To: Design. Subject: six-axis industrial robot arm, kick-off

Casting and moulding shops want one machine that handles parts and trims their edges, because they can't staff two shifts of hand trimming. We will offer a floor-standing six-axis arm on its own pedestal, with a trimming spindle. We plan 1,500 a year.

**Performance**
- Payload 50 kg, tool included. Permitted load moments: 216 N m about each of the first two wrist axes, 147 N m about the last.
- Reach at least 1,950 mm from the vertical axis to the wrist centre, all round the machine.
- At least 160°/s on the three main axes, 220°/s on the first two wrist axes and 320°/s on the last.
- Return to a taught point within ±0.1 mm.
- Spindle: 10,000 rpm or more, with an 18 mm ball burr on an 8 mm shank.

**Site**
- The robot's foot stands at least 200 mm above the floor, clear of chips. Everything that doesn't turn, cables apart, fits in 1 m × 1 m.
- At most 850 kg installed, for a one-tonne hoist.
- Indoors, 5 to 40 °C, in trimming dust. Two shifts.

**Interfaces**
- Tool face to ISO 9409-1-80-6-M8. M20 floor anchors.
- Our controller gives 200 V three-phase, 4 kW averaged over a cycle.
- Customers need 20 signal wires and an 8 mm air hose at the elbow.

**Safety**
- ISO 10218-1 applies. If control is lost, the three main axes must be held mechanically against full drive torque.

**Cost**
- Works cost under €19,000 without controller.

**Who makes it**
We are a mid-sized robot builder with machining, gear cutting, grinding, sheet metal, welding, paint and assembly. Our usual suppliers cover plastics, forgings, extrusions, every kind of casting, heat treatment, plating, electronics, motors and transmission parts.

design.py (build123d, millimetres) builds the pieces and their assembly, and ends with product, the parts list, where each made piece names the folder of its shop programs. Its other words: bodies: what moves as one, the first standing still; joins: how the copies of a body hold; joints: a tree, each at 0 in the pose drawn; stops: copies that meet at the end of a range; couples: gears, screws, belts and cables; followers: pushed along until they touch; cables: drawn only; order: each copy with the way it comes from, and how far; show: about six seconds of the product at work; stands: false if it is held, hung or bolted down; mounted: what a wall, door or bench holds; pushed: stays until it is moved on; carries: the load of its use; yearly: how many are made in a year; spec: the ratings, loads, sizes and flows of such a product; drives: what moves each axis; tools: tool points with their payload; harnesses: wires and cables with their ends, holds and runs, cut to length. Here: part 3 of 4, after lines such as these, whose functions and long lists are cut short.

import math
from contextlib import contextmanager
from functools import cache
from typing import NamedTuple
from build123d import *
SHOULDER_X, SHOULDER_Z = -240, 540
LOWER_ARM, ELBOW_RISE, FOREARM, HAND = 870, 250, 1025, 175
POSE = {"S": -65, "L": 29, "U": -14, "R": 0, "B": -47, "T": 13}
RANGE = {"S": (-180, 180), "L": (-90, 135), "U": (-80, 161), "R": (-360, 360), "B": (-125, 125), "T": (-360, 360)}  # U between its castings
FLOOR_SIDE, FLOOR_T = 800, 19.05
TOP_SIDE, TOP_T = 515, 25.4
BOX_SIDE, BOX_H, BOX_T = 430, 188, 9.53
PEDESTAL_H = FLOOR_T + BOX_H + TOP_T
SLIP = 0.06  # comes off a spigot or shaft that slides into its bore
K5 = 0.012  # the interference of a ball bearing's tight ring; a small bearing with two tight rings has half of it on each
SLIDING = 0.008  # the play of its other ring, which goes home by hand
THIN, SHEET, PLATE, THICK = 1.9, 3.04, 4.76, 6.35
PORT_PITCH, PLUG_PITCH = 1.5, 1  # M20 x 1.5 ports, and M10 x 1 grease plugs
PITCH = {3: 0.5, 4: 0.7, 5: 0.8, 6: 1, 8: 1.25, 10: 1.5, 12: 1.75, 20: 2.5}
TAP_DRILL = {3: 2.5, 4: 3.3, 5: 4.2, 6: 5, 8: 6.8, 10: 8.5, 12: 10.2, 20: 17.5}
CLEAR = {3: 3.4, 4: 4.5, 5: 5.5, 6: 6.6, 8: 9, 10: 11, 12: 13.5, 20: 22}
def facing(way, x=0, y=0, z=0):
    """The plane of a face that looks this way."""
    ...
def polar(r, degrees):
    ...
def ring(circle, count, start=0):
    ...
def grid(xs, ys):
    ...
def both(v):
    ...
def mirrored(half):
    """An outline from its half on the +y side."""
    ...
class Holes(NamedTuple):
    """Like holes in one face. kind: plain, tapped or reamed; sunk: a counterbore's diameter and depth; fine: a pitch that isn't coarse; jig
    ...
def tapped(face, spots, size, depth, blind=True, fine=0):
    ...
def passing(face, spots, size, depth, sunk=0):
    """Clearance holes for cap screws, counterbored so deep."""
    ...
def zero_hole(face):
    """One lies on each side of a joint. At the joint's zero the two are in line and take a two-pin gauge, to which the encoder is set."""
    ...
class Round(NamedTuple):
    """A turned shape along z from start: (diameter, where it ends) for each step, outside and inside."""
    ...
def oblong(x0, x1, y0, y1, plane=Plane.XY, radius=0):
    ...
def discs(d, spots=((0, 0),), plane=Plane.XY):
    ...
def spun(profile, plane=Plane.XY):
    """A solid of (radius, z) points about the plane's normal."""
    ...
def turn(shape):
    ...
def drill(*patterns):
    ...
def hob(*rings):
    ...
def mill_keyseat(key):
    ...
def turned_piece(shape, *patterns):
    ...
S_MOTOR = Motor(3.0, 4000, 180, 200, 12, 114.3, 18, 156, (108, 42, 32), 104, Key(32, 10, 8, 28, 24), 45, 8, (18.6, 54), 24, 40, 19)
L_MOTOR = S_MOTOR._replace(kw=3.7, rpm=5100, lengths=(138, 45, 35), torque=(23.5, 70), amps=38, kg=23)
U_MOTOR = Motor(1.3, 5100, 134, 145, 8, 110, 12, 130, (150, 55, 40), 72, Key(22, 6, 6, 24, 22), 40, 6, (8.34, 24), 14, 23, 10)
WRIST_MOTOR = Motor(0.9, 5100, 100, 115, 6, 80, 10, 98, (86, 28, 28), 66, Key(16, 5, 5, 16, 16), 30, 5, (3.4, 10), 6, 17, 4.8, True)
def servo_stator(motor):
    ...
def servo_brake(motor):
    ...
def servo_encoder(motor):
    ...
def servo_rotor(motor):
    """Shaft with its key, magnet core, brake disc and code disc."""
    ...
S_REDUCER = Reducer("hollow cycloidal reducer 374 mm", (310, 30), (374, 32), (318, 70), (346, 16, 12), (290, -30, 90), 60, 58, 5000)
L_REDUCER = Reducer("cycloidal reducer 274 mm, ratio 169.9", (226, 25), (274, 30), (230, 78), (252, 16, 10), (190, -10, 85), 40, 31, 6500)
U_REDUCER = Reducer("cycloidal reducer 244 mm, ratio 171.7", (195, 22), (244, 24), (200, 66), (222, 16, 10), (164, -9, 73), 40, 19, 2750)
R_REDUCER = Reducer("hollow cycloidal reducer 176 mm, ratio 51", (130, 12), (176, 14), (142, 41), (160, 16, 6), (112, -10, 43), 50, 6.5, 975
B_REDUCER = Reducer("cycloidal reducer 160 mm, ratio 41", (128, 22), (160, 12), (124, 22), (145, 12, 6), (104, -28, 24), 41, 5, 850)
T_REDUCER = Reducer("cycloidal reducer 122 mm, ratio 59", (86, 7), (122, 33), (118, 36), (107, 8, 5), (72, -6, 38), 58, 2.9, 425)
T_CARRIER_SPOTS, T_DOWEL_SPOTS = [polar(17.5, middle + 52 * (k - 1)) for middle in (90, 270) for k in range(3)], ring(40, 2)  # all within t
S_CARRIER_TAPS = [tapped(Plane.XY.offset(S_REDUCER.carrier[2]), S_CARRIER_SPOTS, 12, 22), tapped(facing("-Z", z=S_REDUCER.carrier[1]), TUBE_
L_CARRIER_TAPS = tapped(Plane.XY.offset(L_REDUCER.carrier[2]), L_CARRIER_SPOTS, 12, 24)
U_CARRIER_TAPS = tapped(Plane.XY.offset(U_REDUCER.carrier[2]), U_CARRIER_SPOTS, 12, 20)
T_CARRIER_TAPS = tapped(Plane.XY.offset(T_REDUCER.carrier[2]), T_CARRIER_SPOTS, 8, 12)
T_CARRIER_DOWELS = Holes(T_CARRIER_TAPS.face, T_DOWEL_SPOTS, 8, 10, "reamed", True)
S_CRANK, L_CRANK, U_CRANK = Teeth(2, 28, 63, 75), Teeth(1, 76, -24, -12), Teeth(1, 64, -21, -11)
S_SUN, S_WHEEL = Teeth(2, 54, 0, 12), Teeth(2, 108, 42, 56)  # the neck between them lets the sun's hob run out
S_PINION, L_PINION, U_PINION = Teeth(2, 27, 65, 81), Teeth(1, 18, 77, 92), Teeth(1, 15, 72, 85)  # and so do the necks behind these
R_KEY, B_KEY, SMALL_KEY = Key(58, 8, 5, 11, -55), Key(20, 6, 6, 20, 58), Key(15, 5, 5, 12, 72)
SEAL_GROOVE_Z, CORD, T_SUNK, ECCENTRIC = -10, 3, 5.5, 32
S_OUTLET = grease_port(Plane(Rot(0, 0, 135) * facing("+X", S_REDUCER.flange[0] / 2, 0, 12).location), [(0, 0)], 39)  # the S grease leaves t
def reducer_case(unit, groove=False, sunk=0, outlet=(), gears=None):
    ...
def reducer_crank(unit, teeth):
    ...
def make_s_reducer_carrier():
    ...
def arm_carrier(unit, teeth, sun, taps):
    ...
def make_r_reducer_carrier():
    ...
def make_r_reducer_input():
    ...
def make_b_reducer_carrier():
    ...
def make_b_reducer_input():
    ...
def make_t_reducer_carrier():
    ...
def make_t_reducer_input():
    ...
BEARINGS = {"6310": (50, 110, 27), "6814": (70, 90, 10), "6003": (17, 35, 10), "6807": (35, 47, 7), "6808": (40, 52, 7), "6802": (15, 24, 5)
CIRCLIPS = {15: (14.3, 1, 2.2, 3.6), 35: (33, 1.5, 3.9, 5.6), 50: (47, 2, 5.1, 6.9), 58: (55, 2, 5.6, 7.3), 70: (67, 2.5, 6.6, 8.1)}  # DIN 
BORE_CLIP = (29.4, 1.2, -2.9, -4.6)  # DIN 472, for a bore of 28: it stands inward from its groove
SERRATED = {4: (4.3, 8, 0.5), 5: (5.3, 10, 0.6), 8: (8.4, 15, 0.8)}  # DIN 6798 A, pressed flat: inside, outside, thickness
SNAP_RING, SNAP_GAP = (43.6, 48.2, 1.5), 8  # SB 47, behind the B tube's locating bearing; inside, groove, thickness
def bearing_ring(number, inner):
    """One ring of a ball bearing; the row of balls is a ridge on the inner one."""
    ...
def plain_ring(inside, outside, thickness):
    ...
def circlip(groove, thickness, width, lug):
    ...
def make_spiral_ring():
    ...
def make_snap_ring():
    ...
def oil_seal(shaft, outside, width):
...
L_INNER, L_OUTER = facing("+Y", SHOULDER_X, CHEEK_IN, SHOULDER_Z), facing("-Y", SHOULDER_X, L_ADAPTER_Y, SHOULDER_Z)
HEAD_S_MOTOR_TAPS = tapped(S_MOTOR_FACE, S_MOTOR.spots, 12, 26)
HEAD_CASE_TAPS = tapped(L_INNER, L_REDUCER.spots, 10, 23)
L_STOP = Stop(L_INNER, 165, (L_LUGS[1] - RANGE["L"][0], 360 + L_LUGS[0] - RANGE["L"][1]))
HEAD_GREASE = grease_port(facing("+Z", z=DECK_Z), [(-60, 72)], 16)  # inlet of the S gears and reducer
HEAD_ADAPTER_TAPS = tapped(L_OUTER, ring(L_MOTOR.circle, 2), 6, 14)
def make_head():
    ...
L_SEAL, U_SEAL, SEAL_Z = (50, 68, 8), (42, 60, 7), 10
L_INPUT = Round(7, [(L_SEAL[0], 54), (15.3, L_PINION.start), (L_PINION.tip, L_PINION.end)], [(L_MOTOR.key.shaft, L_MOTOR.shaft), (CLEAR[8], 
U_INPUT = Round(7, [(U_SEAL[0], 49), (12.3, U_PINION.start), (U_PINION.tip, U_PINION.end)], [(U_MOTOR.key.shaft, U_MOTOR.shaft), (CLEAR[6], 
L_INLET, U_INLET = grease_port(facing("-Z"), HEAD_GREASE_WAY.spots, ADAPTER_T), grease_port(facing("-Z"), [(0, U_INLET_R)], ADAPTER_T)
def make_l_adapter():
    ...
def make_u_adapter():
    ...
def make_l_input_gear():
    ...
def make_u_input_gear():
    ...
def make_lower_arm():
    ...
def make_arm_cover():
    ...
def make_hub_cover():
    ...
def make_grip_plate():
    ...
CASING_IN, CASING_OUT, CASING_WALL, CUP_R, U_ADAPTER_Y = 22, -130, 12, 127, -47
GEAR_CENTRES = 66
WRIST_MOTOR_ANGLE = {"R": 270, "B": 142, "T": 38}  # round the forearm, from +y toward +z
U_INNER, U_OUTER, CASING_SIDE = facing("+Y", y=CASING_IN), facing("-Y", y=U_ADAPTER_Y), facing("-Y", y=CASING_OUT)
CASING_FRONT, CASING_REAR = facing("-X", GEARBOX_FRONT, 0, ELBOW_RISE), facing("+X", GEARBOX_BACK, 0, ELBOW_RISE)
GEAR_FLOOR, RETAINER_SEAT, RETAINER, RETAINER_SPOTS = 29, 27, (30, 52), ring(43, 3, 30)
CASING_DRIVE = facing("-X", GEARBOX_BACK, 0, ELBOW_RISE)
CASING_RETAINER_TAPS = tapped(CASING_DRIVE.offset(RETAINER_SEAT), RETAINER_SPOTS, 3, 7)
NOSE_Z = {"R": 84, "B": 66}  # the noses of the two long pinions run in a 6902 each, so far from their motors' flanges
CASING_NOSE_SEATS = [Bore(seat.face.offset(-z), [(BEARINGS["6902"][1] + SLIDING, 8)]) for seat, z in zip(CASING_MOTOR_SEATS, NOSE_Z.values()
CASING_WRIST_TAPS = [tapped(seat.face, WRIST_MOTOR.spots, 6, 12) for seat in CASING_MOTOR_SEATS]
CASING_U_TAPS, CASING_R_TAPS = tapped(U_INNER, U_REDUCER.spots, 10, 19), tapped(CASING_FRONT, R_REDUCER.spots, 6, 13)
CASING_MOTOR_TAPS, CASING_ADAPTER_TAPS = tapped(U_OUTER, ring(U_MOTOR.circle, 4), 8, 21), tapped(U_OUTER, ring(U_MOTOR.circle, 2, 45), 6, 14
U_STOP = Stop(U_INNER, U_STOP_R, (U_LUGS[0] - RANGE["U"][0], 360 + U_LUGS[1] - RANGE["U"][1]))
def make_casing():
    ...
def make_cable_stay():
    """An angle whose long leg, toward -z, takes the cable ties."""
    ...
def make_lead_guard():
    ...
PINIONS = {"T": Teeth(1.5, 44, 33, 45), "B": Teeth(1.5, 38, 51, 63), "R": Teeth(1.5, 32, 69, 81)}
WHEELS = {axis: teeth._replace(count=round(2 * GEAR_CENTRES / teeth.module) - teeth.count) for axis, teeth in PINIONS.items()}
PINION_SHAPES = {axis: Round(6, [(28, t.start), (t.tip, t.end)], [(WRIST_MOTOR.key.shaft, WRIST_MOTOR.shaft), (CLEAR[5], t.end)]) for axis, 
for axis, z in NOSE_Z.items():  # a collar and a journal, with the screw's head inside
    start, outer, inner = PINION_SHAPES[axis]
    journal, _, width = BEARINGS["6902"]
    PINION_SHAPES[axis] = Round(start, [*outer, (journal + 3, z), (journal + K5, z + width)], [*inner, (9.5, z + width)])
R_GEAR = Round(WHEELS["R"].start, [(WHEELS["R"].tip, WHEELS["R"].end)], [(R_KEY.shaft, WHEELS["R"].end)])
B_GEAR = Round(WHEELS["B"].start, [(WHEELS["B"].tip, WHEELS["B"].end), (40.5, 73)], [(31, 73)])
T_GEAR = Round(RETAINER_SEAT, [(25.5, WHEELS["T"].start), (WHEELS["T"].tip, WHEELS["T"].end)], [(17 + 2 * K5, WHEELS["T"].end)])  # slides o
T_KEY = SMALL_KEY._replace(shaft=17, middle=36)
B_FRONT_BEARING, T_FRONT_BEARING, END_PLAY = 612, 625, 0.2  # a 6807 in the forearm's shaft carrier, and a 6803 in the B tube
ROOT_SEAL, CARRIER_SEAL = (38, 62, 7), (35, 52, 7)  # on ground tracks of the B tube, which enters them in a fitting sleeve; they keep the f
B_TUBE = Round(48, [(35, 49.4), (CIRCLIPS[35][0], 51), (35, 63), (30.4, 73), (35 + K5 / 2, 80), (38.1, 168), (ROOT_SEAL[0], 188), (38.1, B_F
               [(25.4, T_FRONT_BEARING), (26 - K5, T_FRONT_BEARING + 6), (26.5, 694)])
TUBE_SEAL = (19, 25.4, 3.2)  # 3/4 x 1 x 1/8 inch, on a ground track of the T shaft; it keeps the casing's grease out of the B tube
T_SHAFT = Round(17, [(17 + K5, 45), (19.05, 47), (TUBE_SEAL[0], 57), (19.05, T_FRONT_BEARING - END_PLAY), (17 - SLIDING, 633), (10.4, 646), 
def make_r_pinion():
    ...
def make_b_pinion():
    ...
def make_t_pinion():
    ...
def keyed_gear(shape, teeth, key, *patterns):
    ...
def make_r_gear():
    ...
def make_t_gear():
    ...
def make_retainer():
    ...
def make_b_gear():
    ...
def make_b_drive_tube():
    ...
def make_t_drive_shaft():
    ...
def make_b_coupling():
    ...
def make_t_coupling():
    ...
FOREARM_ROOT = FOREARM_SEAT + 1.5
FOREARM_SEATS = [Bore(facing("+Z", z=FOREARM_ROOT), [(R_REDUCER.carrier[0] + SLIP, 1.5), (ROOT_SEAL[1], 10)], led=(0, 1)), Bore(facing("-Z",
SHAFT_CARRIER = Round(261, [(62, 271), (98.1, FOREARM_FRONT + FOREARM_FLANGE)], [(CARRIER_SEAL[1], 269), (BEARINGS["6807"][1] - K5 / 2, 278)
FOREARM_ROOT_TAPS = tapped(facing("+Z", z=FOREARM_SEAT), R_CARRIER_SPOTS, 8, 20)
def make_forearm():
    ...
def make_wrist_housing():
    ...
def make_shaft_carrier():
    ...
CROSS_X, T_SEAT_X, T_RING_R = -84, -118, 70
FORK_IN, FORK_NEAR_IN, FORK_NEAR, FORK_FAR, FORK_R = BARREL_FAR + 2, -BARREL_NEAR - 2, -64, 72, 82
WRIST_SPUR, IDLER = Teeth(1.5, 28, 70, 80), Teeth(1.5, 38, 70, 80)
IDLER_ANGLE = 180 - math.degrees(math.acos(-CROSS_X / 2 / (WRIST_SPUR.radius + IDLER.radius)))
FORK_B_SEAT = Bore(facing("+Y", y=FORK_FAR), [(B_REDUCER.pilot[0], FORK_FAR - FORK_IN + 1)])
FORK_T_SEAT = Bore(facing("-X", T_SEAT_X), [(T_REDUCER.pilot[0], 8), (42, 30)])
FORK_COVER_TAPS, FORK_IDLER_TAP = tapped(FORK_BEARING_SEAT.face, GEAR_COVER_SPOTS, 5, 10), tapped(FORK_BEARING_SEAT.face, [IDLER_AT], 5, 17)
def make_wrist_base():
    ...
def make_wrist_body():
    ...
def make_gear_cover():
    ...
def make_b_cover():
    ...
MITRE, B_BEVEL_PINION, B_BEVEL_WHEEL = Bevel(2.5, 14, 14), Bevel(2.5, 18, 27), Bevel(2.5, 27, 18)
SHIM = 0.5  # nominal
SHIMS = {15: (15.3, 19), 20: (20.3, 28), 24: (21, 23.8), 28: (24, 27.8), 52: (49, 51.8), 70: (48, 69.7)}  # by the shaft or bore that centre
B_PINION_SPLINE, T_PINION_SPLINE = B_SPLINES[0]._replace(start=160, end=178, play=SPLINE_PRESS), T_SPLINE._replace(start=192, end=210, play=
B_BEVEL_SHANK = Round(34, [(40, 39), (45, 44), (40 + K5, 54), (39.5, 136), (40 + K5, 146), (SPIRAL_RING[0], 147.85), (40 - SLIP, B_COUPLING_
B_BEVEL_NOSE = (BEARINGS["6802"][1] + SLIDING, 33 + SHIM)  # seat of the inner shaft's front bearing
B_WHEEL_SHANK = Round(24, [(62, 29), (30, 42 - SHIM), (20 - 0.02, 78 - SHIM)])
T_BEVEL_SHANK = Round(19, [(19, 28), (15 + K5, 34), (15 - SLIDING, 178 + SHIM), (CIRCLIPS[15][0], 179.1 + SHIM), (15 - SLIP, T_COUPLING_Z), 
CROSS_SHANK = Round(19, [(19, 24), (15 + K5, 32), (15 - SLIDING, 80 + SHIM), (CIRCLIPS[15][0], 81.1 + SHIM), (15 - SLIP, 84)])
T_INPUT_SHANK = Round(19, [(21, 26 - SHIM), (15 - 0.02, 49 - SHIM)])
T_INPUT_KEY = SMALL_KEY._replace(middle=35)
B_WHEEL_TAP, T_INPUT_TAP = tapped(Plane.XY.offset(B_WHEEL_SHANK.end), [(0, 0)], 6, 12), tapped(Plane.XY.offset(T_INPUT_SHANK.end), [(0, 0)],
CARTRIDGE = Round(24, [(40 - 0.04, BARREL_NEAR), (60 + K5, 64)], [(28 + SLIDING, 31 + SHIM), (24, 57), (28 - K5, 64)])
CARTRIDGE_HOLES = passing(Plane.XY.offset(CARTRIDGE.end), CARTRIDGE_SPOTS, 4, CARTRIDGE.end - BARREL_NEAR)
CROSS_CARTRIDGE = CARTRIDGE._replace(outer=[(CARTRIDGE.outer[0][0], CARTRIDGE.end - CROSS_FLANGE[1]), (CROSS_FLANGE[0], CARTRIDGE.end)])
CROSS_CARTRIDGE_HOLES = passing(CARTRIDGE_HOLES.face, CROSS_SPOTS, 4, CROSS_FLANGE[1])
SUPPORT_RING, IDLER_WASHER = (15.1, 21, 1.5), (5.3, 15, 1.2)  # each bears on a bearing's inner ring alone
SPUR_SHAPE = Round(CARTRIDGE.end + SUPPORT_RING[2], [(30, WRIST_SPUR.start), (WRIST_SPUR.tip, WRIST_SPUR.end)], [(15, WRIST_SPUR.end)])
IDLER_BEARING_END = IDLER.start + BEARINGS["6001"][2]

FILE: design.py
IDLER_SHAPE = Round(66.5, [(36, IDLER.start), (IDLER.tip, IDLER.end)], [(28 - K5, IDLER.start - 1.3), (BORE_CLIP[0], IDLER.start), (28 - K5, IDLER_BEARING_END), (24, IDLER.end)])
IDLER_STUD = Round(60.5, [(FORK_IDLER_TAP.sunk[0] - 0.02, -FORK_NEAR), (18, 67), (16, IDLER.start), (12 - SLIDING, IDLER_BEARING_END - 0.2)], [(CLEAR[5], IDLER_BEARING_END - 0.2)])
BEARING_SPACER = Round(51, [(45, 139)], [(40.2, 139)])


def bevel_head(bevel):
    """(radius, z) of a bevel gear's head, from the middle of its flat nose round to its back."""
    _, toe, heel, back = bevel.crown()
    return [(0, toe[1]), toe, heel, back, (0, back[1])]


def bevel_gear(bevel, shank):
    add(spun(bevel_head(bevel)))
    turn(shank)
    flank = bevel.flank()
    gap = [(h, -w) for h, w in flank[::-1]] + flank
    cutter = Solid.make_loft([Wire.make_polygon([bevel.point(h, w, share) for h, w in gap]) for share in (0.55, 1.2)], ruled=True)
    with PolarLocations(0, bevel.count):
        add(cutter, mode=Mode.SUBTRACT)


def make_b_bevel_pinion():
    with BuildPart() as gear:
        bevel_gear(B_BEVEL_PINION, B_BEVEL_SHANK)
        hob(B_PINION_SPLINE)
        extrude(discs(B_BEVEL_NOSE[0]), B_BEVEL_NOSE[1], mode=Mode.SUBTRACT)
        extrude(discs(B_BEVEL_SHANK.inner[0][0]), 40, mode=Mode.SUBTRACT)
    return gear.part


B_WHEEL_DISH = (44, 21)  # clears the mitre on the forearm's axis


def make_b_bevel_wheel():
    with BuildPart() as gear:
        bevel_gear(B_BEVEL_WHEEL, B_WHEEL_SHANK)
        extrude(discs(B_WHEEL_DISH[0]), B_WHEEL_DISH[1], mode=Mode.SUBTRACT)
        mill_keyseat(B_KEY)
        drill(B_WHEEL_TAP)
    return gear.part


def make_t_bevel_shaft():
    with BuildPart() as gear:
        bevel_gear(MITRE, T_BEVEL_SHANK)
        hob(T_PINION_SPLINE)
    return gear.part


def make_cross_shaft():
    with BuildPart() as gear:
        bevel_gear(MITRE, CROSS_SHANK)
        mill_keyseat(SMALL_KEY)
    return gear.part

def make_t_input_bevel():
    with BuildPart() as gear:
        bevel_gear(MITRE, T_INPUT_SHANK)
        mill_keyseat(T_INPUT_KEY)
        drill(T_INPUT_TAP)
    return gear.part


def make_cartridge():
    return turned_piece(CARTRIDGE, CARTRIDGE_HOLES)


def make_cross_cartridge():
    return turned_piece(CROSS_CARTRIDGE, CROSS_CARTRIDGE_HOLES)


def make_wrist_spur():
    return keyed_gear(SPUR_SHAPE, WRIST_SPUR, SMALL_KEY)


def make_idler():
    with BuildPart() as gear:
        turn(IDLER_SHAPE)
        hob(IDLER)
    return gear.part


def make_idler_stud():
    return turned_piece(IDLER_STUD)


def make_bearing_spacer():
    return turned_piece(BEARING_SPACER)


# ================================================================ Tool flange and tool: z out of the flange's face, the spindle along x
FLANGE_SEAT = -T_SEAT_X + T_REDUCER.carrier[2] - HAND
FLANGE_SPOTS, FLANGE_DOWEL = ring(80, 6, 30), (40, 0)  # ISO 9409-1-80-6-M8
TOOL_FLANGE = Round(FLANGE_SEAT - 1.5, [(135, -5), (100, 0)], [(T_REDUCER.carrier[0] + SLIP, FLANGE_SEAT), (0, -6), (50, 0)])
FLANGE_TAPS = tapped(Plane.XY, FLANGE_SPOTS, 8, 14)
FLANGE_SCREW_HOLES = passing(Plane.XY.offset(-6), T_CARRIER_SPOTS, T_CARRIER_TAPS.d, -6 - FLANGE_SEAT, 8.5)  # the screws' grip takes the reducer's torque
T_DOWEL_PLAY, T_DOWEL_SLOT = 0.03, 0.6  # the flange slides over its dowels, and the second one's hole is so much longer along their line
FLANGE_DRIVE_HOLES = Holes(FLANGE_SCREW_HOLES.face, T_DOWEL_SPOTS, T_CARRIER_DOWELS.d + T_DOWEL_PLAY, FLANGE_SCREW_HOLES.depth, "reamed")  # two dowels clock the flange, and hold it in a crash
FLANGE_DOWEL_HOLES = [Holes(Plane.XY, [FLANGE_DOWEL], 8, 14, "reamed", True), Holes(Plane.XY, [(-FLANGE_DOWEL[0], 0)], 6, 10, "reamed", True)]
FLANGE_GREASE = tapped(FLANGE_SCREW_HOLES.face, [(0, 0)], 10, FLANGE_SCREW_HOLES.depth, False, PLUG_PITCH)
FLANGE_TURN = 30  # of the dowel hole from the B axis, at the joint's zero
FLANGE_ZERO = zero_hole(Plane(Rot(0, 0, -FLANGE_TURN) * facing("-Y", 0, -TOOL_FLANGE.outer[0][0] / 2, -13).location))
ADAPTER_TOP, COLUMN_FOOT, COLUMN_TOP, CLAMP_FOOT, SPINDLE_Z = 12, 25, 168, 183, 245
COLUMN_SIDE, COLUMN_SPOTS, CAP_SPOTS, BLOCK_SPOTS = 80, grid(both(20), both(20)), ring(116, 4), grid(both(49), both(30))
TOOL_ADAPTER = Round(-5, [(50 - 0.04, 0), (135, ADAPTER_TOP)], [(26, 4), (30, ADAPTER_TOP)])
ADAPTER_FLANGE_HOLES = passing(Plane.XY.offset(ADAPTER_TOP), FLANGE_SPOTS, 8, ADAPTER_TOP, 8.5)  # the heads lie clear under the column cap
ADAPTER_DOWEL_HOLE = Holes(Plane.XY.offset(ADAPTER_TOP), [FLANGE_DOWEL], 8, ADAPTER_TOP, "reamed")
ADAPTER_CAP_TAPS = tapped(Plane.XY.offset(ADAPTER_TOP), CAP_SPOTS, 8, ADAPTER_TOP, False)
COLUMN_CAP = Round(ADAPTER_TOP - 4, [(30 - SLIP, ADAPTER_TOP), (135, COLUMN_FOOT)])
CAP_HOLES = [passing(facing("-Z", z=ADAPTER_TOP), spots, 8, COLUMN_FOOT - ADAPTER_TOP, sunk) for spots, sunk in ((CAP_SPOTS, 0), (COLUMN_SPOTS, 8.5))]
COLUMN_TAPS = [tapped(face, COLUMN_SPOTS, 8, 22, False) for face in (facing("-Z", z=COLUMN_FOOT), facing("+Z", z=COLUMN_TOP))]
COLUMN_CLAMP_TAPS = tapped(facing("+Y", 0, COLUMN_SIDE / 2, 74), CLAMP_SPOTS, 6, 13)
COLUMN_BORE = 36
SPINDLE_PLATE = (62, 48)  # half sizes
SPINDLE_PLATE_HOLES = [passing(Plane.XY.offset(CLAMP_FOOT), spots, 8, CLAMP_FOOT - COLUMN_TOP, sunk) for spots, sunk in ((BLOCK_SPOTS, 0), (COLUMN_SPOTS, 9))]
BLOCK_HALF, BLOCK_EAR, BLOCK_SLIT = 58, 16, 3
BLOCK_TAPS = tapped(facing("-Z", z=CLAMP_FOOT), BLOCK_SPOTS, 8, 18)
PINCH_SPOTS = grid((-38, 0, 38), [54])
BLOCK_PINCH_HOLES = passing(Plane.XY.offset(SPINDLE_Z + BLOCK_EAR), PINCH_SPOTS, 6, BLOCK_EAR)
BLOCK_PINCH_TAPS = tapped(Plane.XY.offset(SPINDLE_Z), PINCH_SPOTS, 6, BLOCK_EAR, False)


def make_tool_flange():
    with BuildPart() as flange:
        turn(TOOL_FLANGE)
        with BuildSketch(FLANGE_DRIVE_HOLES.face), Locations(T_DOWEL_SPOTS[1]):
            SlotCenterToCenter(T_DOWEL_SLOT, FLANGE_DRIVE_HOLES.d)
        extrude(amount=-FLANGE_DRIVE_HOLES.depth, mode=Mode.SUBTRACT)
        drill(FLANGE_TAPS, FLANGE_SCREW_HOLES, FLANGE_DRIVE_HOLES._replace(spots=T_DOWEL_SPOTS[:1]), *FLANGE_DOWEL_HOLES, FLANGE_GREASE, FLANGE_ZERO)
    return flange.part


def make_tool_adapter():
    return turned_piece(TOOL_ADAPTER, ADAPTER_FLANGE_HOLES, ADAPTER_DOWEL_HOLE, ADAPTER_CAP_TAPS)


def make_column_cap():
    return turned_piece(COLUMN_CAP, *CAP_HOLES)


def column_section():
    """An 80 x 80 profile with two T-slots in each side and four screw ports."""
    half = COLUMN_SIDE / 2
    with BuildSketch() as section:
        RectangleRounded(COLUMN_SIDE, COLUMN_SIDE, 4)
        with PolarLocations(0, 4), Locations((0, -20), (0, 20)):
            Polygon(*mirrored([(half + 1, 4), (half - 4, 4), (half - 4, 9), (half - 7, 9), (half - 12, 4)]), align=None, mode=Mode.SUBTRACT)
        Circle(COLUMN_BORE / 2, mode=Mode.SUBTRACT)
        with Locations(*COLUMN_SPOTS):
            Circle(TAP_DRILL[8] / 2, mode=Mode.SUBTRACT)
    return section.sketch


def make_column():
    with BuildPart() as column:
        extrude(Pos(0, 0, COLUMN_FOOT) * column_section(), COLUMN_TOP - COLUMN_FOOT)
        drill(*COLUMN_TAPS, COLUMN_CLAMP_TAPS)
    return column.part


def make_spindle_plate():
    with BuildPart() as plate:
        extrude(oblong(*both(SPINDLE_PLATE[0]), *both(SPINDLE_PLATE[1]), Plane.XY.offset(COLUMN_TOP)), CLAMP_FOOT - COLUMN_TOP)
        drill(*SPINDLE_PLATE_HOLES)
    return plate.part


def spindle_clamp_section():
    """A ring with an ear, on a foot, about the spindle's axis."""
    foot = CLAMP_FOOT - SPINDLE_Z
    with BuildSketch() as section:
        Polygon((-48, foot), (48, foot), (48, -BLOCK_EAR), (63, -BLOCK_EAR), (63, BLOCK_EAR), (47, BLOCK_EAR), (47, 28), (26, 49), (-26, 49), (-48, 28), align=None)
        fillet(section.vertices(), 1.5)
        Circle(SPINDLE_D / 2, mode=Mode.SUBTRACT)
    return section.sketch


def make_spindle_clamp():
    with BuildPart() as clamp:
        extrude(facing("+X", z=SPINDLE_Z) * spindle_clamp_section(), BLOCK_HALF, both=True)
        extrude(oblong(30, 70, *both(BLOCK_SLIT / 2), facing("+X", z=SPINDLE_Z)), BLOCK_HALF, both=True, mode=Mode.SUBTRACT)
        drill(BLOCK_TAPS, BLOCK_PINCH_HOLES, BLOCK_PINCH_TAPS)
    return clamp.part


# ================================================================ Parts list
BLUE, BLACK, GREY = "#1560b0 paint", "#17191a paint", "#9fb0c8 paint"
IRON, CAST_AL, BAR_AL, GEAR_STEEL, SHAFT_STEEL, C45, MILD = "ductile iron", "aluminium A356", "aluminium 6061-T6", "case-hardening steel 16MnCr5", "alloy steel 42CrMo4", "steel C45", "mild steel S235"
PIECES, SHAPES = {}, {}


def made(material, finish, pieces):
    for name, make in pieces.items():
        PIECES[name] = {"folder": make.__name__.removeprefix("make_"), "material": material, "finish": finish}
        SHAPES[name] = make


def bought(name, label, make, *sizes, **facts):
    PIECES[name] = {"bought": label, **facts}
    SHAPES[name] = lambda: make(*sizes)
    return name


def threads(*patterns):
    return [{"male": False, "d": h.d, "pitch": h.pitch, "from": h.face.from_local_coords((*spot, 0)), "to": h.face.from_local_coords((*spot, -h.depth))} for h in patterns for spot in h.spots]


made(MILD, BLACK, {"Floor plate": make_floor_plate, "Top plate": make_top_plate, "Pedestal wall": make_pedestal_wall, "Access wall": make_access_wall})
made(IRON, BLUE, {"Base": make_base, "Head": make_head, "Lower arm": make_lower_arm, "Elbow casing": make_casing, "Wrist base": make_wrist_base})
made(CAST_AL, BLUE, {"Forearm": make_forearm, "Wrist body": make_wrist_body, "Gear cover": make_gear_cover})
made(BAR_AL, BLUE, {"Wrist housing": make_wrist_housing, "B cover": make_b_cover, "L adapter": make_l_adapter, "U adapter": make_u_adapter})
made(MILD, BLUE, {"Connector plate": make_connector_plate, "Battery cover": make_battery_cover, "Hub cover": make_hub_cover, "Grip plate": make_grip_plate})
made(MILD, "steel", {"Bearing retainer": make_retainer})
made(MILD, "zinc steel", {"Harness hanger": make_harness_hanger, "Harness mast": make_harness_mast})
made(MILD, GREY, {"Arm cover": make_arm_cover})
made(MILD, "#3a3d42 paint", {"Cable stay": make_cable_stay})
made(MILD, "#ecebdc paint", {"Lead guard": make_lead_guard})
made(GEAR_STEEL, "steel", {
    "S centre gear": make_centre_gear, "S input gear": make_s_input_gear, "L input gear": make_l_input_gear, "U input gear": make_u_input_gear,
    "R pinion": make_r_pinion, "B pinion": make_b_pinion, "T pinion": make_t_pinion, "R gear": make_r_gear, "B gear": make_b_gear, "T gear": make_t_gear,
    "B bevel pinion": make_b_bevel_pinion, "B bevel wheel": make_b_bevel_wheel, "T bevel shaft": make_t_bevel_shaft, "Cross bevel shaft": make_cross_shaft,
    "T input bevel": make_t_input_bevel, "Wrist spur gear": make_wrist_spur, "Idler gear": make_idler})
made(SHAFT_STEEL, "steel", {"B drive tube": make_b_drive_tube, "T drive shaft": make_t_drive_shaft, "B coupling": make_b_coupling, "T coupling": make_t_coupling})
made(SHAFT_STEEL, "zinc steel", {"Stop post": make_stop_post})
made("structural steel S355", "zinc steel", {"Stop lever": make_stop_lever, "Stop cup": make_stop_cup})
made(C45, "steel", {"Cable tube": make_cable_tube, "Shaft carrier": make_shaft_carrier, "Bearing cartridge": make_cartridge, "Cross cartridge": make_cross_cartridge, "Idler stud": make_idler_stud, "Bearing spacer": make_bearing_spacer})
made(C45, "brass", {"Tool flange": make_tool_flange})  # the finish is zinc with a yellow passivation
made(BAR_AL, "aluminium", {"Tool adapter": make_tool_adapter, "Column cap": make_column_cap, "Spindle plate": make_spindle_plate})
made("aluminium 6063-T6", "aluminium", {"Tool column": make_column, "Spindle clamp": make_spindle_clamp})

MOTORS = {"S": S_MOTOR, "L": L_MOTOR, "U": U_MOTOR, "Wrist": WRIST_MOTOR}
for role, unit in MOTORS.items():
    for part, make, share in (("stator", servo_stator, 0.58), ("brake", servo_brake, 0.17), ("encoder", servo_encoder, 0.03)):
        bought(f"{role} motor {part}", unit.label, make, unit, finish=BLACK, material="aluminium", grams=round(1000 * unit.kg * share))
    bought(f"{role} motor rotor", unit.label, servo_rotor, unit, finish="steel", material="steel", grams=round(220 * unit.kg), threads=threads(unit.shaft_tap))

for role, unit, carrier, taps, inner, make_inner, inner_grams in (
    ("S", S_REDUCER, make_s_reducer_carrier, S_CARRIER_TAPS, "crank", lambda: reducer_crank(S_REDUCER, S_CRANK), 610),
    ("L", L_REDUCER, lambda: arm_carrier(L_REDUCER, L_CRANK, L_PINION, L_CARRIER_TAPS), [L_CARRIER_TAPS], "crank", lambda: reducer_crank(L_REDUCER, L_CRANK), 770),
    ("U", U_REDUCER, lambda: arm_carrier(U_REDUCER, U_CRANK, U_PINION, U_CARRIER_TAPS), [U_CARRIER_TAPS], "crank", lambda: reducer_crank(U_REDUCER, U_CRANK), 570),
    ("R", R_REDUCER, make_r_reducer_carrier, [], "input", make_r_reducer_input, 1300),
    ("B", B_REDUCER, make_b_reducer_carrier, [], "input", make_b_reducer_input, 280),
    ("T", T_REDUCER, make_t_reducer_carrier, [T_CARRIER_TAPS], "input", make_t_reducer_input, 110),
):
    outlet, gears = S_OUTLET if role == "S" else [], {"L": (L_CRANK, L_PINION), "U": (U_CRANK, U_PINION)}.get(role)
    bought(f"{role} reducer case", unit.label, reducer_case, unit, role in "SLU", T_SUNK * (role == "T"), outlet, gears, finish=BLUE, material="steel", grams=round(380 * unit.kg), threads=threads(*outlet[:1]))
    bought(f"{role} reducer carrier", unit.label, carrier, finish="steel", material="steel", grams=round(580 * unit.kg), threads=threads(*taps))
    bought(f"{role} reducer {inner}", unit.label, make_inner, finish="steel", material="steel", grams=inner_grams)

RUBBER, STEEL = {"finish": "black rubber", "material": "rubber NBR"}, {"finish": "steel", "material": "steel"}
SPRUNG = {"finish": "blackened steel", "material": "spring steel", "flexible": True}
SPINDLE = "air-cooled spindle motor 80 mm, 220 V 1.5 kW, 24000 rpm, ER16 collet"
SPINDLE_RPM = 12000  # the inverter's limit: the long burr would whirl at 21000
COLLET_THREAD = {"d": 22, "pitch": 1.5, "from": [0, 0, 148], "to": [0, 0, 158]}
PORT_THREAD = [{"male": True, "d": 20, "pitch": PORT_PITCH, "from": [0, 0, 0], "to": [0, 0, -PORT_STEM]}]
bought("Spindle body", SPINDLE, make_spindle_body, finish="stainless steel", material="steel", grams=3100)
bought("Spindle rotor", SPINDLE, make_spindle_rotor, finish="blackened steel", material="steel", grams=900, threads=[{"male": True, **COLLET_THREAD}])
bought("Collet", "ER16 spring collet clamp 8 mm", make_collet, finish="steel", material="spring steel")
bought("Collet nut", "ER16 collet nut M22 x 1.5", make_collet_nut, finish="blackened steel", material="steel", threads=[{"male": False, **COLLET_THREAD}])
bought("Burr", "carbide ball burr 18 mm, shank 8 x 100", make_burr, **STEEL)
bought("Stop buffer", "polyurethane stop buffer 30 x 40, 95 Shore A, on a steel plate with M8 stud", turned_piece, BUFFER, finish="black rubber", material="TPU", grams=85,
       threads=[{"male": True, "d": 8, "pitch": PITCH[8], "from": [0, 0, 0], "to": [0, 0, BUFFER.start]}])
PLUG_THREAD = [{"male": True, "d": 10, "pitch": PLUG_PITCH, "from": [0, 0, 0], "to": [0, 0, -8]}]
bought("Grease plug", "DIN 906 sealing plug M10 x 1", sealing_plug, 10, 8, threads=PLUG_THREAD, **STEEL)
bought("Hub plug", "DIN 906 sealing plug M20 x 1.5", sealing_plug, 20, 10, threads=[{**PORT_THREAD[0], "to": [0, 0, -10]}], **STEEL)
bought("Breather", "gearbox breather plug M10 x 1, tapered thread, with filter", make_breather, finish="brass", material="brass", threads=PLUG_THREAD)
bought("Harness grip", "split flanged cable grip 22 mm", harness_grip, 22, finish="black plastic", material="PA6")
bought("Harness clamp", "DIN 3015 tube clamp 28 mm", block_clamp, 28, finish="black plastic", material="PA6")
bought("Conduit clamp", "DIN 3015 tube clamp 35 mm", block_clamp, CONDUIT_D, finish="#17705f plastic", material="PP")
bought("Conduit holder", "sliding conduit holder 51 mm", make_conduit_holder, finish="#17705f plastic", material="PP")
bought("Tie mount", "screw-on cable tie mount", make_tie_mount, finish="white plastic", material="PA6")
bought("Guide ring", "screw-on conduit guide ring 49 mm", make_guide_ring, finish="white plastic", material="PA6")
bought("Tube bush", "press-in cable protection bush 60 mm", make_tube_bush, finish="black plastic", material="PA6")
bought("Power socket", "heavy-duty bulkhead socket 24B, lever lock, earthed frame of six modules: 2 x 2 poles 70 A for 16 mm2, 2 x 4 poles 40 A for 10 mm2, 2 x 12 poles 10 A 250 V", base_socket, "24B", finish="grey paint", material="aluminium", grams=420)
bought("Encoder socket", "heavy-duty bulkhead socket 16B, lever lock, 40 poles 10 A 250 V", base_socket, "16B", finish="grey paint", material="aluminium", grams=260)
CAP_THREAD = {"d": 20, "pitch": 1, "from": [0, 0, USER_THREAD[0]], "to": [0, 0, USER_THREAD[1]]}
bought("User socket", "24-pole panel socket with square flange", make_user_socket, finish="black plastic", material="aluminium", threads=[{"male": True, **CAP_THREAD}])
bought("Socket cap", "screw cap M20 x 1 for a panel socket", make_socket_cap, finish="black plastic", material="PA6", threads=[{"male": False, **CAP_THREAD}])
bought("Air port", "bulkhead air fitting Rc 3/8, M20, with cap and swivelling push-in end for 8 mm hose", capped_port, 29, finish="#e8303a plastic", material="brass", grams=70, threads=PORT_THREAD)
bought("Blanking plug", "blanking plug M20", capped_port, 26, finish="black plastic", material="PA6", threads=PORT_THREAD)
bought("Battery pack", "lithium battery pack 3.6 V 3.3 Ah, two ER14335 primary cells with fuse, in holder", make_battery, finish="white plastic", material="ABS", grams=35)
bought("Standoff", "STANDOFF M3x8", make_standoff)
bought("Bore circlip 28", "DIN 472 circlip 28", circlip, *BORE_CLIP, **SPRUNG)
bought("Spiral ring 40", "two-turn spiral retaining ring 40 x 1.7, a circlip without lugs for a DIN 471 groove", make_spiral_ring, **SPRUNG)
bought("Snap ring 47", "snap ring SB 47 x 1.5, a circlip without lugs for a bore", make_snap_ring, **SPRUNG)
bought("Support ring 15", "DIN 988 support washer {} x {} x {}, hardened and ground".format(SMALL_KEY.shaft, *SUPPORT_RING[1:]), plain_ring, *SUPPORT_RING, **STEEL)
bought("Washer M5", "ISO 7093 large washer {} x {} x {}, 300 HV".format(*IDLER_WASHER), plain_ring, *IDLER_WASHER, **STEEL)
bought("Washer M20", "ISO7089 M20", plain_ring, 21, 37, 3)
bought("Dowel 12x45", "ISO2338 12x45", dowel, 12, 45)  # dowels are m6 in H7 holes, drawn at their nominal size
bought("Dowel 8x20", "ISO2338 8x20", dowel, 8, 20)
PIECES["Battery board"], SHAPES["Battery board"] = {"folder": "battery_board", "material": "FR4", "finish": "green"}, make_battery_board

# ================================================================ Frames of the links, as posed
BASE = Pos(0, 0, PEDESTAL_H)
HEAD = BASE * Rot(0, 0, 90 + POSE["S"])
ARM = HEAD * Pos(SHOULDER_X, 0, SHOULDER_Z) * Rot(0, -POSE["L"], 0)
CASING = ARM * Pos(0, 0, LOWER_ARM) * Rot(0, POSE["U"], 0)
DRIVE = CASING * CASING_DRIVE.location
ROLL = CASING * Pos(-FOREARM, 0, ELBOW_RISE) * Rot(POSE["R"], 0, 0)
TUBE = ROLL * facing("+X").location
WRIST = ROLL * Rot(0, POSE["B"], 0)
FLANGE = WRIST * facing("-X", -HAND).location * Rot(0, 0, FLANGE_TURN + POSE["T"])
SPINDLE_AXIS = FLANGE * facing("+X", z=SPINDLE_Z).location

# ================================================================ Assembly, step by step
# Every flat joint round a grease room (motors, adapters, reducers, covers) is coated with liquid gasket, which is no piece
PLACES, BODIES, JOINS, JOINTS, COUPLES, BENCHES = {}, {"base": []}, [], [], [], [[]]


def point(frame, x=0, y=0, z=0):
    return [round(v, 3) for v in (frame * Pos(x, y, z)).position]


def heading(frame, x=0, y=0, z=1):
    return [round(v, 6) for v in ((frame * Pos(x, y, z)).position - frame.position).normalized()]


def up(z, turned=0):
    return Pos(0, 0, z) * Rot(0, 0, turned)


def place(piece, body, frame):
    PLACES.setdefault(piece, []).append(frame)
    name = f"{piece}-{len(PLACES[piece])}"
    BODIES.setdefault(body, []).append(name)
    return name


def step(names, frame, travel):
    """These come in along the frame's z: from above it, or from below if travel is negative."""
    BENCHES[-1].append({"put": names, **({"from": heading(frame, z=travel), "travel": abs(travel)} if BENCHES[-1] else {})})
    return names


def put(piece, body, frame, travel):
    return step([place(piece, body, frame)], frame, travel)[0]


@contextmanager
def bench(name, frame, travel, path=None):
    """What is put inside is built aside, and then comes in as one: straight, or along a path."""
    BENCHES.append([])
    yield
    steps = BENCHES.pop()
    BENCHES[-1].append({"group": name, "steps": steps})
    if path:
        BENCHES[-1].append({"put": [f"@{name}"], "path": path})
    else:
        step([f"@{name}"], frame, travel)


def screws(body, frame, taps, length, grip, singly=False, through=0):
    """Cap screws in these tapped holes, their heads so far above the tapped face; through: the depth of an access hole."""
    piece = bought(f"Screw M{taps.d}x{length}", f"ISO4762 M{taps.d}x{length}", cap_screw, taps.d, length, finish="blackened steel")
    seat = frame * taps.face.location * up(grip)
    names = [place(piece, body, seat * Pos(spot)) for spot in taps.spots]
    for batch in [[name] for name in names] if singly else [names]:
        step(batch, seat, length + through + 4)


def bearing(number, frame, travel, inner_body, outer_body):
    label = "ball bearing {}-2RS C3, {} x {} x {}".format(number, *BEARINGS[number])
    rings = [bought(f"Bearing {number} {side} ring", label, bearing_ring, number, side == "inner", **STEEL) for side in ("inner", "outer")]
    return step([place(rings[0], inner_body, frame), place(rings[1], outer_body, frame)], frame, travel)


def seat(rings, shaft=None, housing=None):
    """A ring is pressed on the shaft or into the housing that is named; the other slides."""
    JOINS.extend([race, mate, "press"] for race, mate in zip(rings, (shaft, housing)) if mate)


def clip(d, body, frame, travel):
    return put(bought(f"Circlip {d}", f"DIN 471 circlip {d}", circlip, *CIRCLIPS[d], **SPRUNG), body, frame, travel)


def shim(d, body, frame, travel):
    return put(bought(f"Shim {d}", "shim ring {} x {} x {}".format(*SHIMS[d], SHIM), plain_ring, *SHIMS[d], SHIM, **STEEL), body, frame, travel)


def fit_key(key, body, frame):
    size = f"{key.width}x{key.height}x{key.length}"
    piece = bought(f"Key {size}", f"DIN 6885 parallel key {size}", parallel_key, key, **STEEL)
    return put(piece, body, frame * facing("+X", key.floor, 0, key.middle).location, 10)


def ring_seal(groove, cord, body, frame, travel):
    """The next smaller stock ring, stretched into its groove."""
    size = max(d for d in (66, 190, 220, 300) if d < groove)
    return put(bought(f"O-ring {size}", f"O-ring {size} x {cord}, NBR 70", o_ring, groove, cord, **RUBBER), body, frame, travel)


def lip_seal(seal, body, frame, travel, housing):
    lip = put(bought(f"Oil seal {round(seal[0])}", "radial shaft seal {} x {} x {}, FKM".format(*seal), oil_seal, *seal, finish="black rubber", material="rubber FKM"), body, frame, travel)
    JOINS.append([lip, housing, "press"])


def grease_plugs(body, frame, taps, piece="Grease plug"):
    mouth = frame * taps.face.location
    step([place(piece, body, mouth * Pos(spot)) for spot in taps.spots], mouth, 12)


def hinge(name, on, frame, moves=None, **facts):
    """A hinge about the frame's z; an axis of the robot has its range, counted from the pose."""
    limits = {"range": [v - POSE[name] for v in RANGE[name]]} if name in RANGE else {}
    JOINTS.append({"name": name, "type": "hinge", "on": on, "moves": moves or name, "at": point(frame), "axis": heading(frame), **limits, **facts})


def geared(name, on, frame, drive, ratio, between, unit=False):
    hinge(name, on, frame)
    COUPLES.append({"follows": name, "drive": drive, "ratio": ratio, "between": between, **({"unit": True} if unit else {})})


def in_mesh(first, turned, toward, second):
    """How far a gear is turned to mesh with the first, which is turned so far, and from which it lies at this angle."""
    return (toward + 180 - (180 - first.count * (toward - turned)) / second.count) % (360 / second.count)


def main_reducer(axis, unit, case_body, case_at, carrier_body, carrier_at, crank, sun, sign):
    """A reducer of the first three axes, with its O-ring. Its three cranks mesh with a sun gear that stands like the carrier."""
    cranks = [carrier_at * Pos(polar(crank.radius + sun.radius, a)) * up(0, in_mesh(sun, 0, a, crank)) for a in (0, 120, 240)]
    parts = [place(f"{axis} reducer case", case_body, case_at), place(f"{axis} reducer carrier", carrier_body, carrier_at)]
    for k, at in enumerate(cranks, 1):
        parts.append(place(f"{axis} reducer crank", f"{axis} crank {k}", at))
        geared(f"{axis} crank {k}", carrier_body, at * up(25), axis, sign * unit.turns, [parts[-1], parts[0 if axis == "U" else 1]], True)
    step(parts, case_at, 60)
    ring_seal(unit.pilot[0] - 1.6 * CORD, CORD, case_body, case_at * up(SEAL_GROOVE_Z), -40)


def motor_with_gear(axis, role, body, frame, rotor_at, gear, shape, end_length, length, spacer=0):
    """The input gear is screwed to the shaft on the bench; the motor then goes in from behind its flange."""
    motor, turning = MOTORS[role], f"{axis} rotor"
    with bench(f"{axis} motor", frame, -shape.end - 60):
        parts = [place(f"{role} motor {part}", body, frame) for part in ("stator", "brake", "encoder")]
        step([*parts, place(f"{role} motor rotor", turning, rotor_at)], frame, 0)
        if axis in NOSE_Z:
            with bench(gear, rotor_at, motor.shaft + 5):
                pinion = put(gear, turning, rotor_at, 0)
                seat(bearing("6902", frame * up(NOSE_Z[axis]), 15, turning, body), shaft=pinion)
        else:
            put(gear, turning, rotor_at, motor.shaft + 5)
        screws(turning, rotor_at, motor.shaft_tap, end_length, shape.inner[1][1] - motor.shaft)
    screws(body, frame, tapped(facing("-Z", z=spacer), motor.spots, motor.screw, 0), length, motor.flange + spacer)


def adapter(axis, body, link, frame, seal, inlet, plug, taps):
    with bench(f"{axis} adapter", frame, -170):
        plate = put(f"{axis} adapter", body, frame, 0)
        lip_seal(seal, body, frame * up(SEAL_Z), -25, plate)
        grease_plugs(body, frame, inlet[0], plug)
    screws(body, link, taps, 30, ADAPTER_T - 7)


def earth_screws(body, link, taps, length):
    """Each takes one ring lug, on a serrated washer that bites into bare metal; no thread-locking compound."""
    inside, outside, thickness = SERRATED[taps.d]
    washer = bought(f"Serrated washer M{taps.d}", f"DIN 6798 A serrated lock washer {inside}", plain_ring, inside, outside, thickness, finish="zinc steel", material="spring steel")
    face = link * taps.face.location
    step([place(washer, body, face * Pos(spot)) for spot in taps.spots], face, 10)
    screws(body, link, taps, length, thickness)


def trunk_clamp(piece, angle, body, frame):
    """The steps in which a bracket's clamp is closed round the harness; gives the clamp's frame."""
    put(piece, body, frame, 20)
    put("Harness clamp", body, frame * angle.taps.face.location, 20)
    screws(body, frame, angle.taps, CLAMP_H, CLAMP_H - CLAMP_HOLES.sunk[1])
    return PLACES["Harness clamp"][-1]


def user_socket(body, link, taps):
    put("User socket", body, link * taps.face.location, 30)
    screws(body, link, taps, 8, USER_FLANGE)
    put("Socket cap", body, link * taps.face.location, 15)


def stop_buffers(body, link, taps, floor=0):
    return [put("Stop buffer", body, link * tap.face.location * up(floor), BUFFER.end - BUFFER.start if floor else 2 - BUFFER.start) for tap in taps]


def cupped_buffers(body, link, taps):
    for tap in taps:
        put("Stop cup", body, link * tap.face.location, 10)
    stop_buffers(body, link, taps, CUP_FLOOR)

def cross_unit(name, cartridge, body, carrier, frame, turned, link, taps, length, flange):
    """A mitre shaft in its cartridge, and the spur gear on its outer end."""
    shaft_at = frame * up(0, turned)
    with bench(f"{name} cartridge", frame, 70):
        housing = put(cartridge, carrier, frame, 0)
        seat(bearing("6902", frame * up(CARTRIDGE.inner[1][1]), 20, body, carrier), housing=housing)
        shim(28, carrier, frame * up(CARTRIDGE.inner[0][1] - SHIM), -20)
        with bench(f"{name} shaft", frame, -70):
            shaft = put("Cross bevel shaft", body, shaft_at, 0)
            seat(bearing("6902", frame * up(CARTRIDGE.start), 70, body, carrier), shaft=shaft)
        put("Support ring 15", body, frame * up(CARTRIDGE.end), 25)
        fit_key(SMALL_KEY, body, shaft_at)
    screws(carrier, link, taps, length, flange)
    put("Wrist spur gear", body, shaft_at, 30)
    shim(15, body, frame * up(WRIST_SPUR.end), 10)
    clip(15, body, frame * up(WRIST_SPUR.end + SHIM), 10)


# Pedestal, MAG welded, and base
put("Floor plate", "base", Pos(), 0)
for k, piece in enumerate(["Pedestal wall"] * 2 + ["Access wall"] * 2):
    wall = step([place(piece, "base", up(FLOOR_T, 90 * k) * facing("-Y", y=BOX_T - BOX_SIDE / 2).location)], Pos(), 50)[0]
    JOINS += [[wall, "Floor plate-1", "weld"], [wall, "Top plate-1", "weld"]]
put("Top plate", "base", up(PEDESTAL_H - TOP_T), 50)
JOINS += [[pin, "Top plate-1", "press"] for pin in step([place("Dowel 12x45", "base", BASE * Pos(*spot, -20)) for spot in FOOT_DOWELS], BASE, 40)]
put("Base", "base", BASE, 60)
step([place("Washer M20", "base", BASE * Pos(*spot, FOOT_T - 2)) for spot in FOOT_BOLTS], BASE, 20)
screws("base", up(PEDESTAL_H - TOP_T), TOP_PLATE_HOLES[0], 55, FOOT_T + 1)
LEVER = BASE * LEVER_SEAT.location
S_BUFFERS = stop_buffers("base", BASE, BASE_STOP_TAPS)
put("Stop lever", "S stop", LEVER, 40)
put("Stop post", "base", LEVER, 50)
screws("base", BASE, BASE_POST_TAP, 50, STOP_POST.inner[0][1] + BASE_POST_SEAT.steps[0][1])
hinge("S stop", "base", LEVER * up(LEVER_T / 2), range=list(both(LEVER_SWING)))

# S axis
S_SEAT, S_GEAR = HEAD * up(DRUM_H), HEAD * up(CENTRE_GEAR_Z)
hinge("S", "base", S_SEAT * up(16), "head")
with bench("S reducer", BASE, 80):
    main_reducer("S", S_REDUCER, "base", BASE * up(DRUM_H), "head", S_SEAT, S_CRANK, S_SUN, -1)
    put("Cable tube", "head", S_GEAR, -190)
    screws("head", S_SEAT, S_CARRIER_TAPS[1], 16, CABLE_TUBE_HOLES.depth)
    JOINS.append([put("Tube bush", "head", S_GEAR * up(CABLE_TUBE.start), -30), "Cable tube-1", "press"])
    with bench("S centre gear", S_GEAR, 80):
        put("S centre gear", "S centre gear", S_GEAR, 0)
        for z, travel in ((0, -20), (CENTRE_GEAR.inner[1][1], 20)):
            seat(bearing("6814", S_GEAR * up(z), travel, "head", "S centre gear"), housing="S centre gear-1")
    clip(70, "head", S_GEAR * up(CENTRE_GEAR.end), 30)
    ring_seal(66.8, 2, "head", S_GEAR * up(TUBE_RING_Z), 20)
screws("base", BASE, BASE_CASE_TAPS, 50, S_REDUCER.flange[1])
grease_plugs("base", BASE * up(DRUM_H), S_OUTLET[0])
geared("S centre gear", "head", S_GEAR * up(22), "S crank 1", -S_CRANK.count / S_SUN.count, ["S centre gear-1", "S reducer crank-1"])
put("Head", "head", HEAD, 110)
screws("head", S_SEAT, S_CARRIER_TAPS[0], 45, 28, singly=True)
JOINS.append([put("Tube bush", "head", HEAD * facing("-Z", z=DECK_Z).location, -30), "Cable tube-1", "press"])
S_DRIVE = HEAD * facing("-Z", *S_MOTOR_AT, S_MOTOR_Z).location
S_ROTOR = S_DRIVE * up(0, -in_mesh(S_WHEEL, 0, S_MOTOR_ANGLE, S_PINION))
with bench("S motor", S_DRIVE, -110):
    put("S input gear", "S rotor", S_ROTOR, 0)
    seat(bearing("6310", S_DRIVE * up(S_BEARING_Z), -50, "S rotor", "head"), shaft="S input gear-1")
    clip(50, "S rotor", S_DRIVE * up(S_BEARING_Z - CIRCLIPS[50][1]), -20)
    step([*(place(f"S motor {part}", "head", S_DRIVE * up(0, 180)) for part in ("stator", "brake", "encoder")), place("S motor rotor", "S rotor", S_ROTOR)], S_DRIVE, -50)
    screws("S rotor", S_ROTOR, S_MOTOR.shaft_tap, 45, S_INPUT.inner[1][1] - S_MOTOR.shaft)
screws("head", HEAD, HEAD_S_MOTOR_TAPS, 40, S_MOTOR.flange)
geared("S rotor", "head", S_DRIVE, "S centre gear", S_WHEEL.count / S_PINION.count, ["S input gear-1", "S centre gear-1"])
grease_plugs("head", HEAD, HEAD_GREASE[0])

# L axis
L_SEAT, L_CARRIER = HEAD * L_INNER.location, ARM * facing("+Y", y=CHEEK_IN).location
L_DRIVE = up(L_ADAPTER_Y - ADAPTER_T - CHEEK_IN)
hinge("L", "head", ARM * facing("-Y", y=CHEEK_IN + 15).location, "lower arm")
with bench("L reducer", L_SEAT, 60):
    main_reducer("L", L_REDUCER, "head", L_SEAT, "lower arm", L_CARRIER, L_CRANK, L_PINION, 1)
screws("head", HEAD, HEAD_CASE_TAPS, 50, L_REDUCER.flange[1])
cupped_buffers("head", HEAD, L_STOP.taps)
step([place("Lower arm", "lower arm", ARM)], L_SEAT, 60)
screws("lower arm", L_CARRIER, L_CARRIER_TAPS, 45, 25)
adapter("L", "head", HEAD, L_SEAT * L_DRIVE, L_SEAL, L_INLET, "Breather", HEAD_ADAPTER_TAPS)  # this inlet always lies at the top of its grease room, and vents it
motor_with_gear("L", "L", "head", L_SEAT * L_DRIVE * up(0, 90), L_CARRIER * L_DRIVE, "L input gear", L_INPUT, 65, 65, ADAPTER_T)
# The cranks ride on the turning carrier, whose own turn adds 1 / turns to the ratio; so too at U and T
geared("L rotor", "head", L_SEAT * L_DRIVE, "L crank 1", -L_CRANK.count / L_PINION.count - 1 / L_REDUCER.turns, ["L input gear-1", "L reducer crank-1"])

# U axis
U_SEAT, U_CARRIER = CASING * U_INNER.location, ARM * facing("+Y", 0, CASING_IN, LOWER_ARM).location
U_DRIVE = up(U_ADAPTER_Y - ADAPTER_T - CASING_IN)
hinge("U", "lower arm", U_SEAT * up(12), "casing")
with bench("elbow", U_SEAT, -60):
    main_reducer("U", U_REDUCER, "casing", U_SEAT, "lower arm", U_CARRIER, U_CRANK, U_PINION, 1)
    step([place("Elbow casing", "casing", CASING)], U_SEAT, -60)
    screws("casing", CASING, CASING_U_TAPS, 40, U_REDUCER.flange[1])
    cupped_buffers("casing", CASING, U_STOP.taps)
screws("lower arm", U_CARRIER, U_CARRIER_TAPS, 30, 15)
adapter("U", "casing", CASING, U_SEAT * U_DRIVE * up(0, -45), U_SEAL, U_INLET, "Grease plug", CASING_ADAPTER_TAPS)
motor_with_gear("U", "U", "casing", U_SEAT * U_DRIVE * up(0, -45), U_CARRIER * U_DRIVE, "U input gear", U_INPUT, 60, 55, ADAPTER_T)
geared("U rotor", "casing", U_SEAT * U_DRIVE, "U crank 1", -U_CRANK.count / U_PINION.count - 1 / U_REDUCER.turns, ["U input gear-1", "U reducer crank-1"])

# R axis, and the two concentric shafts to the wrist
R_SEAT = CASING * CASING_FRONT.location
hinge("R", "casing", R_SEAT * up(7), "forearm")
with bench("T shaft", DRIVE, 130):
    put("T drive shaft", "T shaft", DRIVE, 0)
    fit_key(T_KEY, "T shaft", DRIVE)
    put("T gear", "T shaft", DRIVE, -40)
    put("Bearing retainer", "casing", DRIVE * up(RETAINER_SEAT), -20)
    seat(bearing("6003", DRIVE * up(T_SHAFT.start), -20, "T shaft", "casing"), shaft="T drive shaft-1")
screws("casing", CASING, CASING_RETAINER_TAPS, 8, THIN, through=T_GEAR.end - RETAINER_SEAT)
with bench("forearm", DRIVE, 650):
    step([place("R reducer case", "casing", R_SEAT), place("R reducer carrier", "forearm", R_SEAT), place("R reducer input", "R input", R_SEAT)], DRIVE, 0)
    with bench("forearm tube", TUBE, -20):
        put("Forearm", "forearm", TUBE, 0)
        lip_seal(ROOT_SEAL, "forearm", TUBE * up(FOREARM_ROOT - FOREARM_SEATS[0].steps[1][1]), 20, "Forearm-1")
    screws("forearm", TUBE, FOREARM_ROOT_TAPS, 70, R_REDUCER.carrier[2] - R_REDUCER.carrier[1])
    fit_key(R_KEY, "R input", R_SEAT)
    put("R gear", "R input", DRIVE, -30)
    clip(58, "R input", DRIVE * up(R_GEAR.start - CIRCLIPS[58][1]), -10)
    with bench("shaft carrier", TUBE, -25):
        JOINS.append([put("Shaft carrier", "forearm", TUBE, 0), "Forearm-1", "press"])
        seat(bearing("6807", DRIVE * up(B_FRONT_BEARING), 25, "B shaft", "forearm"), housing="Shaft carrier-1")
        lip_seal(CARRIER_SEAL, "forearm", TUBE * facing("-Z", z=SHAFT_CARRIER.inner[0][1]).location, 15, "Shaft carrier-1")
    with bench("B tube", DRIVE, -650):
        put("B drive tube", "B shaft", DRIVE, 0)
        seat(bearing("6803", DRIVE * up(T_FRONT_BEARING), 80, "T shaft", "B shaft"), housing="B drive tube-1")
    seat(bearing("6807", DRIVE * up(B_GEAR.end), -40, "B shaft", "R input"), "B drive tube-1", "R reducer input-1")
    put("Snap ring 47", "R input", DRIVE * up(B_GEAR.end - SNAP_RING[2]), -30)
    put("B gear", "B shaft", DRIVE, -30)
    clip(35, "B shaft", DRIVE * up(B_GEAR.start - CIRCLIPS[35][1]), -10)
    lip_seal(TUBE_SEAL, "B shaft", DRIVE * facing("-Z", z=B_TUBE.start + 4).location, 10, "B drive tube-1")
screws("casing", CASING, CASING_R_TAPS, 25, R_REDUCER.flange[1], singly=True)
geared("R input", "casing", R_SEAT * up(7), "R", R_REDUCER.turns + 1, ["R reducer input-1", "R reducer carrier-1"], True)
for axis, end_length in (("R", 60), ("B", 45), ("T", 25)):
    angle = -WRIST_MOTOR_ANGLE[axis]
    at = DRIVE * Pos(polar(GEAR_CENTRES, angle))
    motor_with_gear(axis, "Wrist", "casing", at * up(0, 270 if axis == "R" else 90), at * up(0, in_mesh(WHEELS[axis], 0, angle, PINIONS[axis])), f"{axis} pinion", PINION_SHAPES[axis], end_length, 20)

# The wrist is built on the bench, and brought in along the forearm's axis until its splines engage
B_AXIS, B_SEAT, T_SEAT = ROLL * facing("+Y").location, WRIST * FORK_B_SEAT.face.location, WRIST * FORK_T_SEAT.face.location
NEAR, NEAR_ROLL = WRIST * facing("-Y").location, ROLL * facing("-Y").location
B_WHEEL_AT, MITRE_TURN = B_AXIS * up(0, 180 / B_BEVEL_WHEEL.count), 180 / MITRE.count
IDLER_TURN = in_mesh(WRIST_SPUR, MITRE_TURN + POSE["B"], IDLER_ANGLE, IDLER)
CROSS_TURN = in_mesh(IDLER, IDLER_TURN, -IDLER_ANGLE, WRIST_SPUR)
T_INPUT_AT = T_SEAT * up(T_SEAT_X - CROSS_X, MITRE_TURN - CROSS_TURN)
T_CARRIER = FLANGE * up(-T_SEAT_X - HAND)
hinge("B", "forearm", B_SEAT * up(6), "wrist")
hinge("T", "wrist", T_SEAT * up(16), "flange")
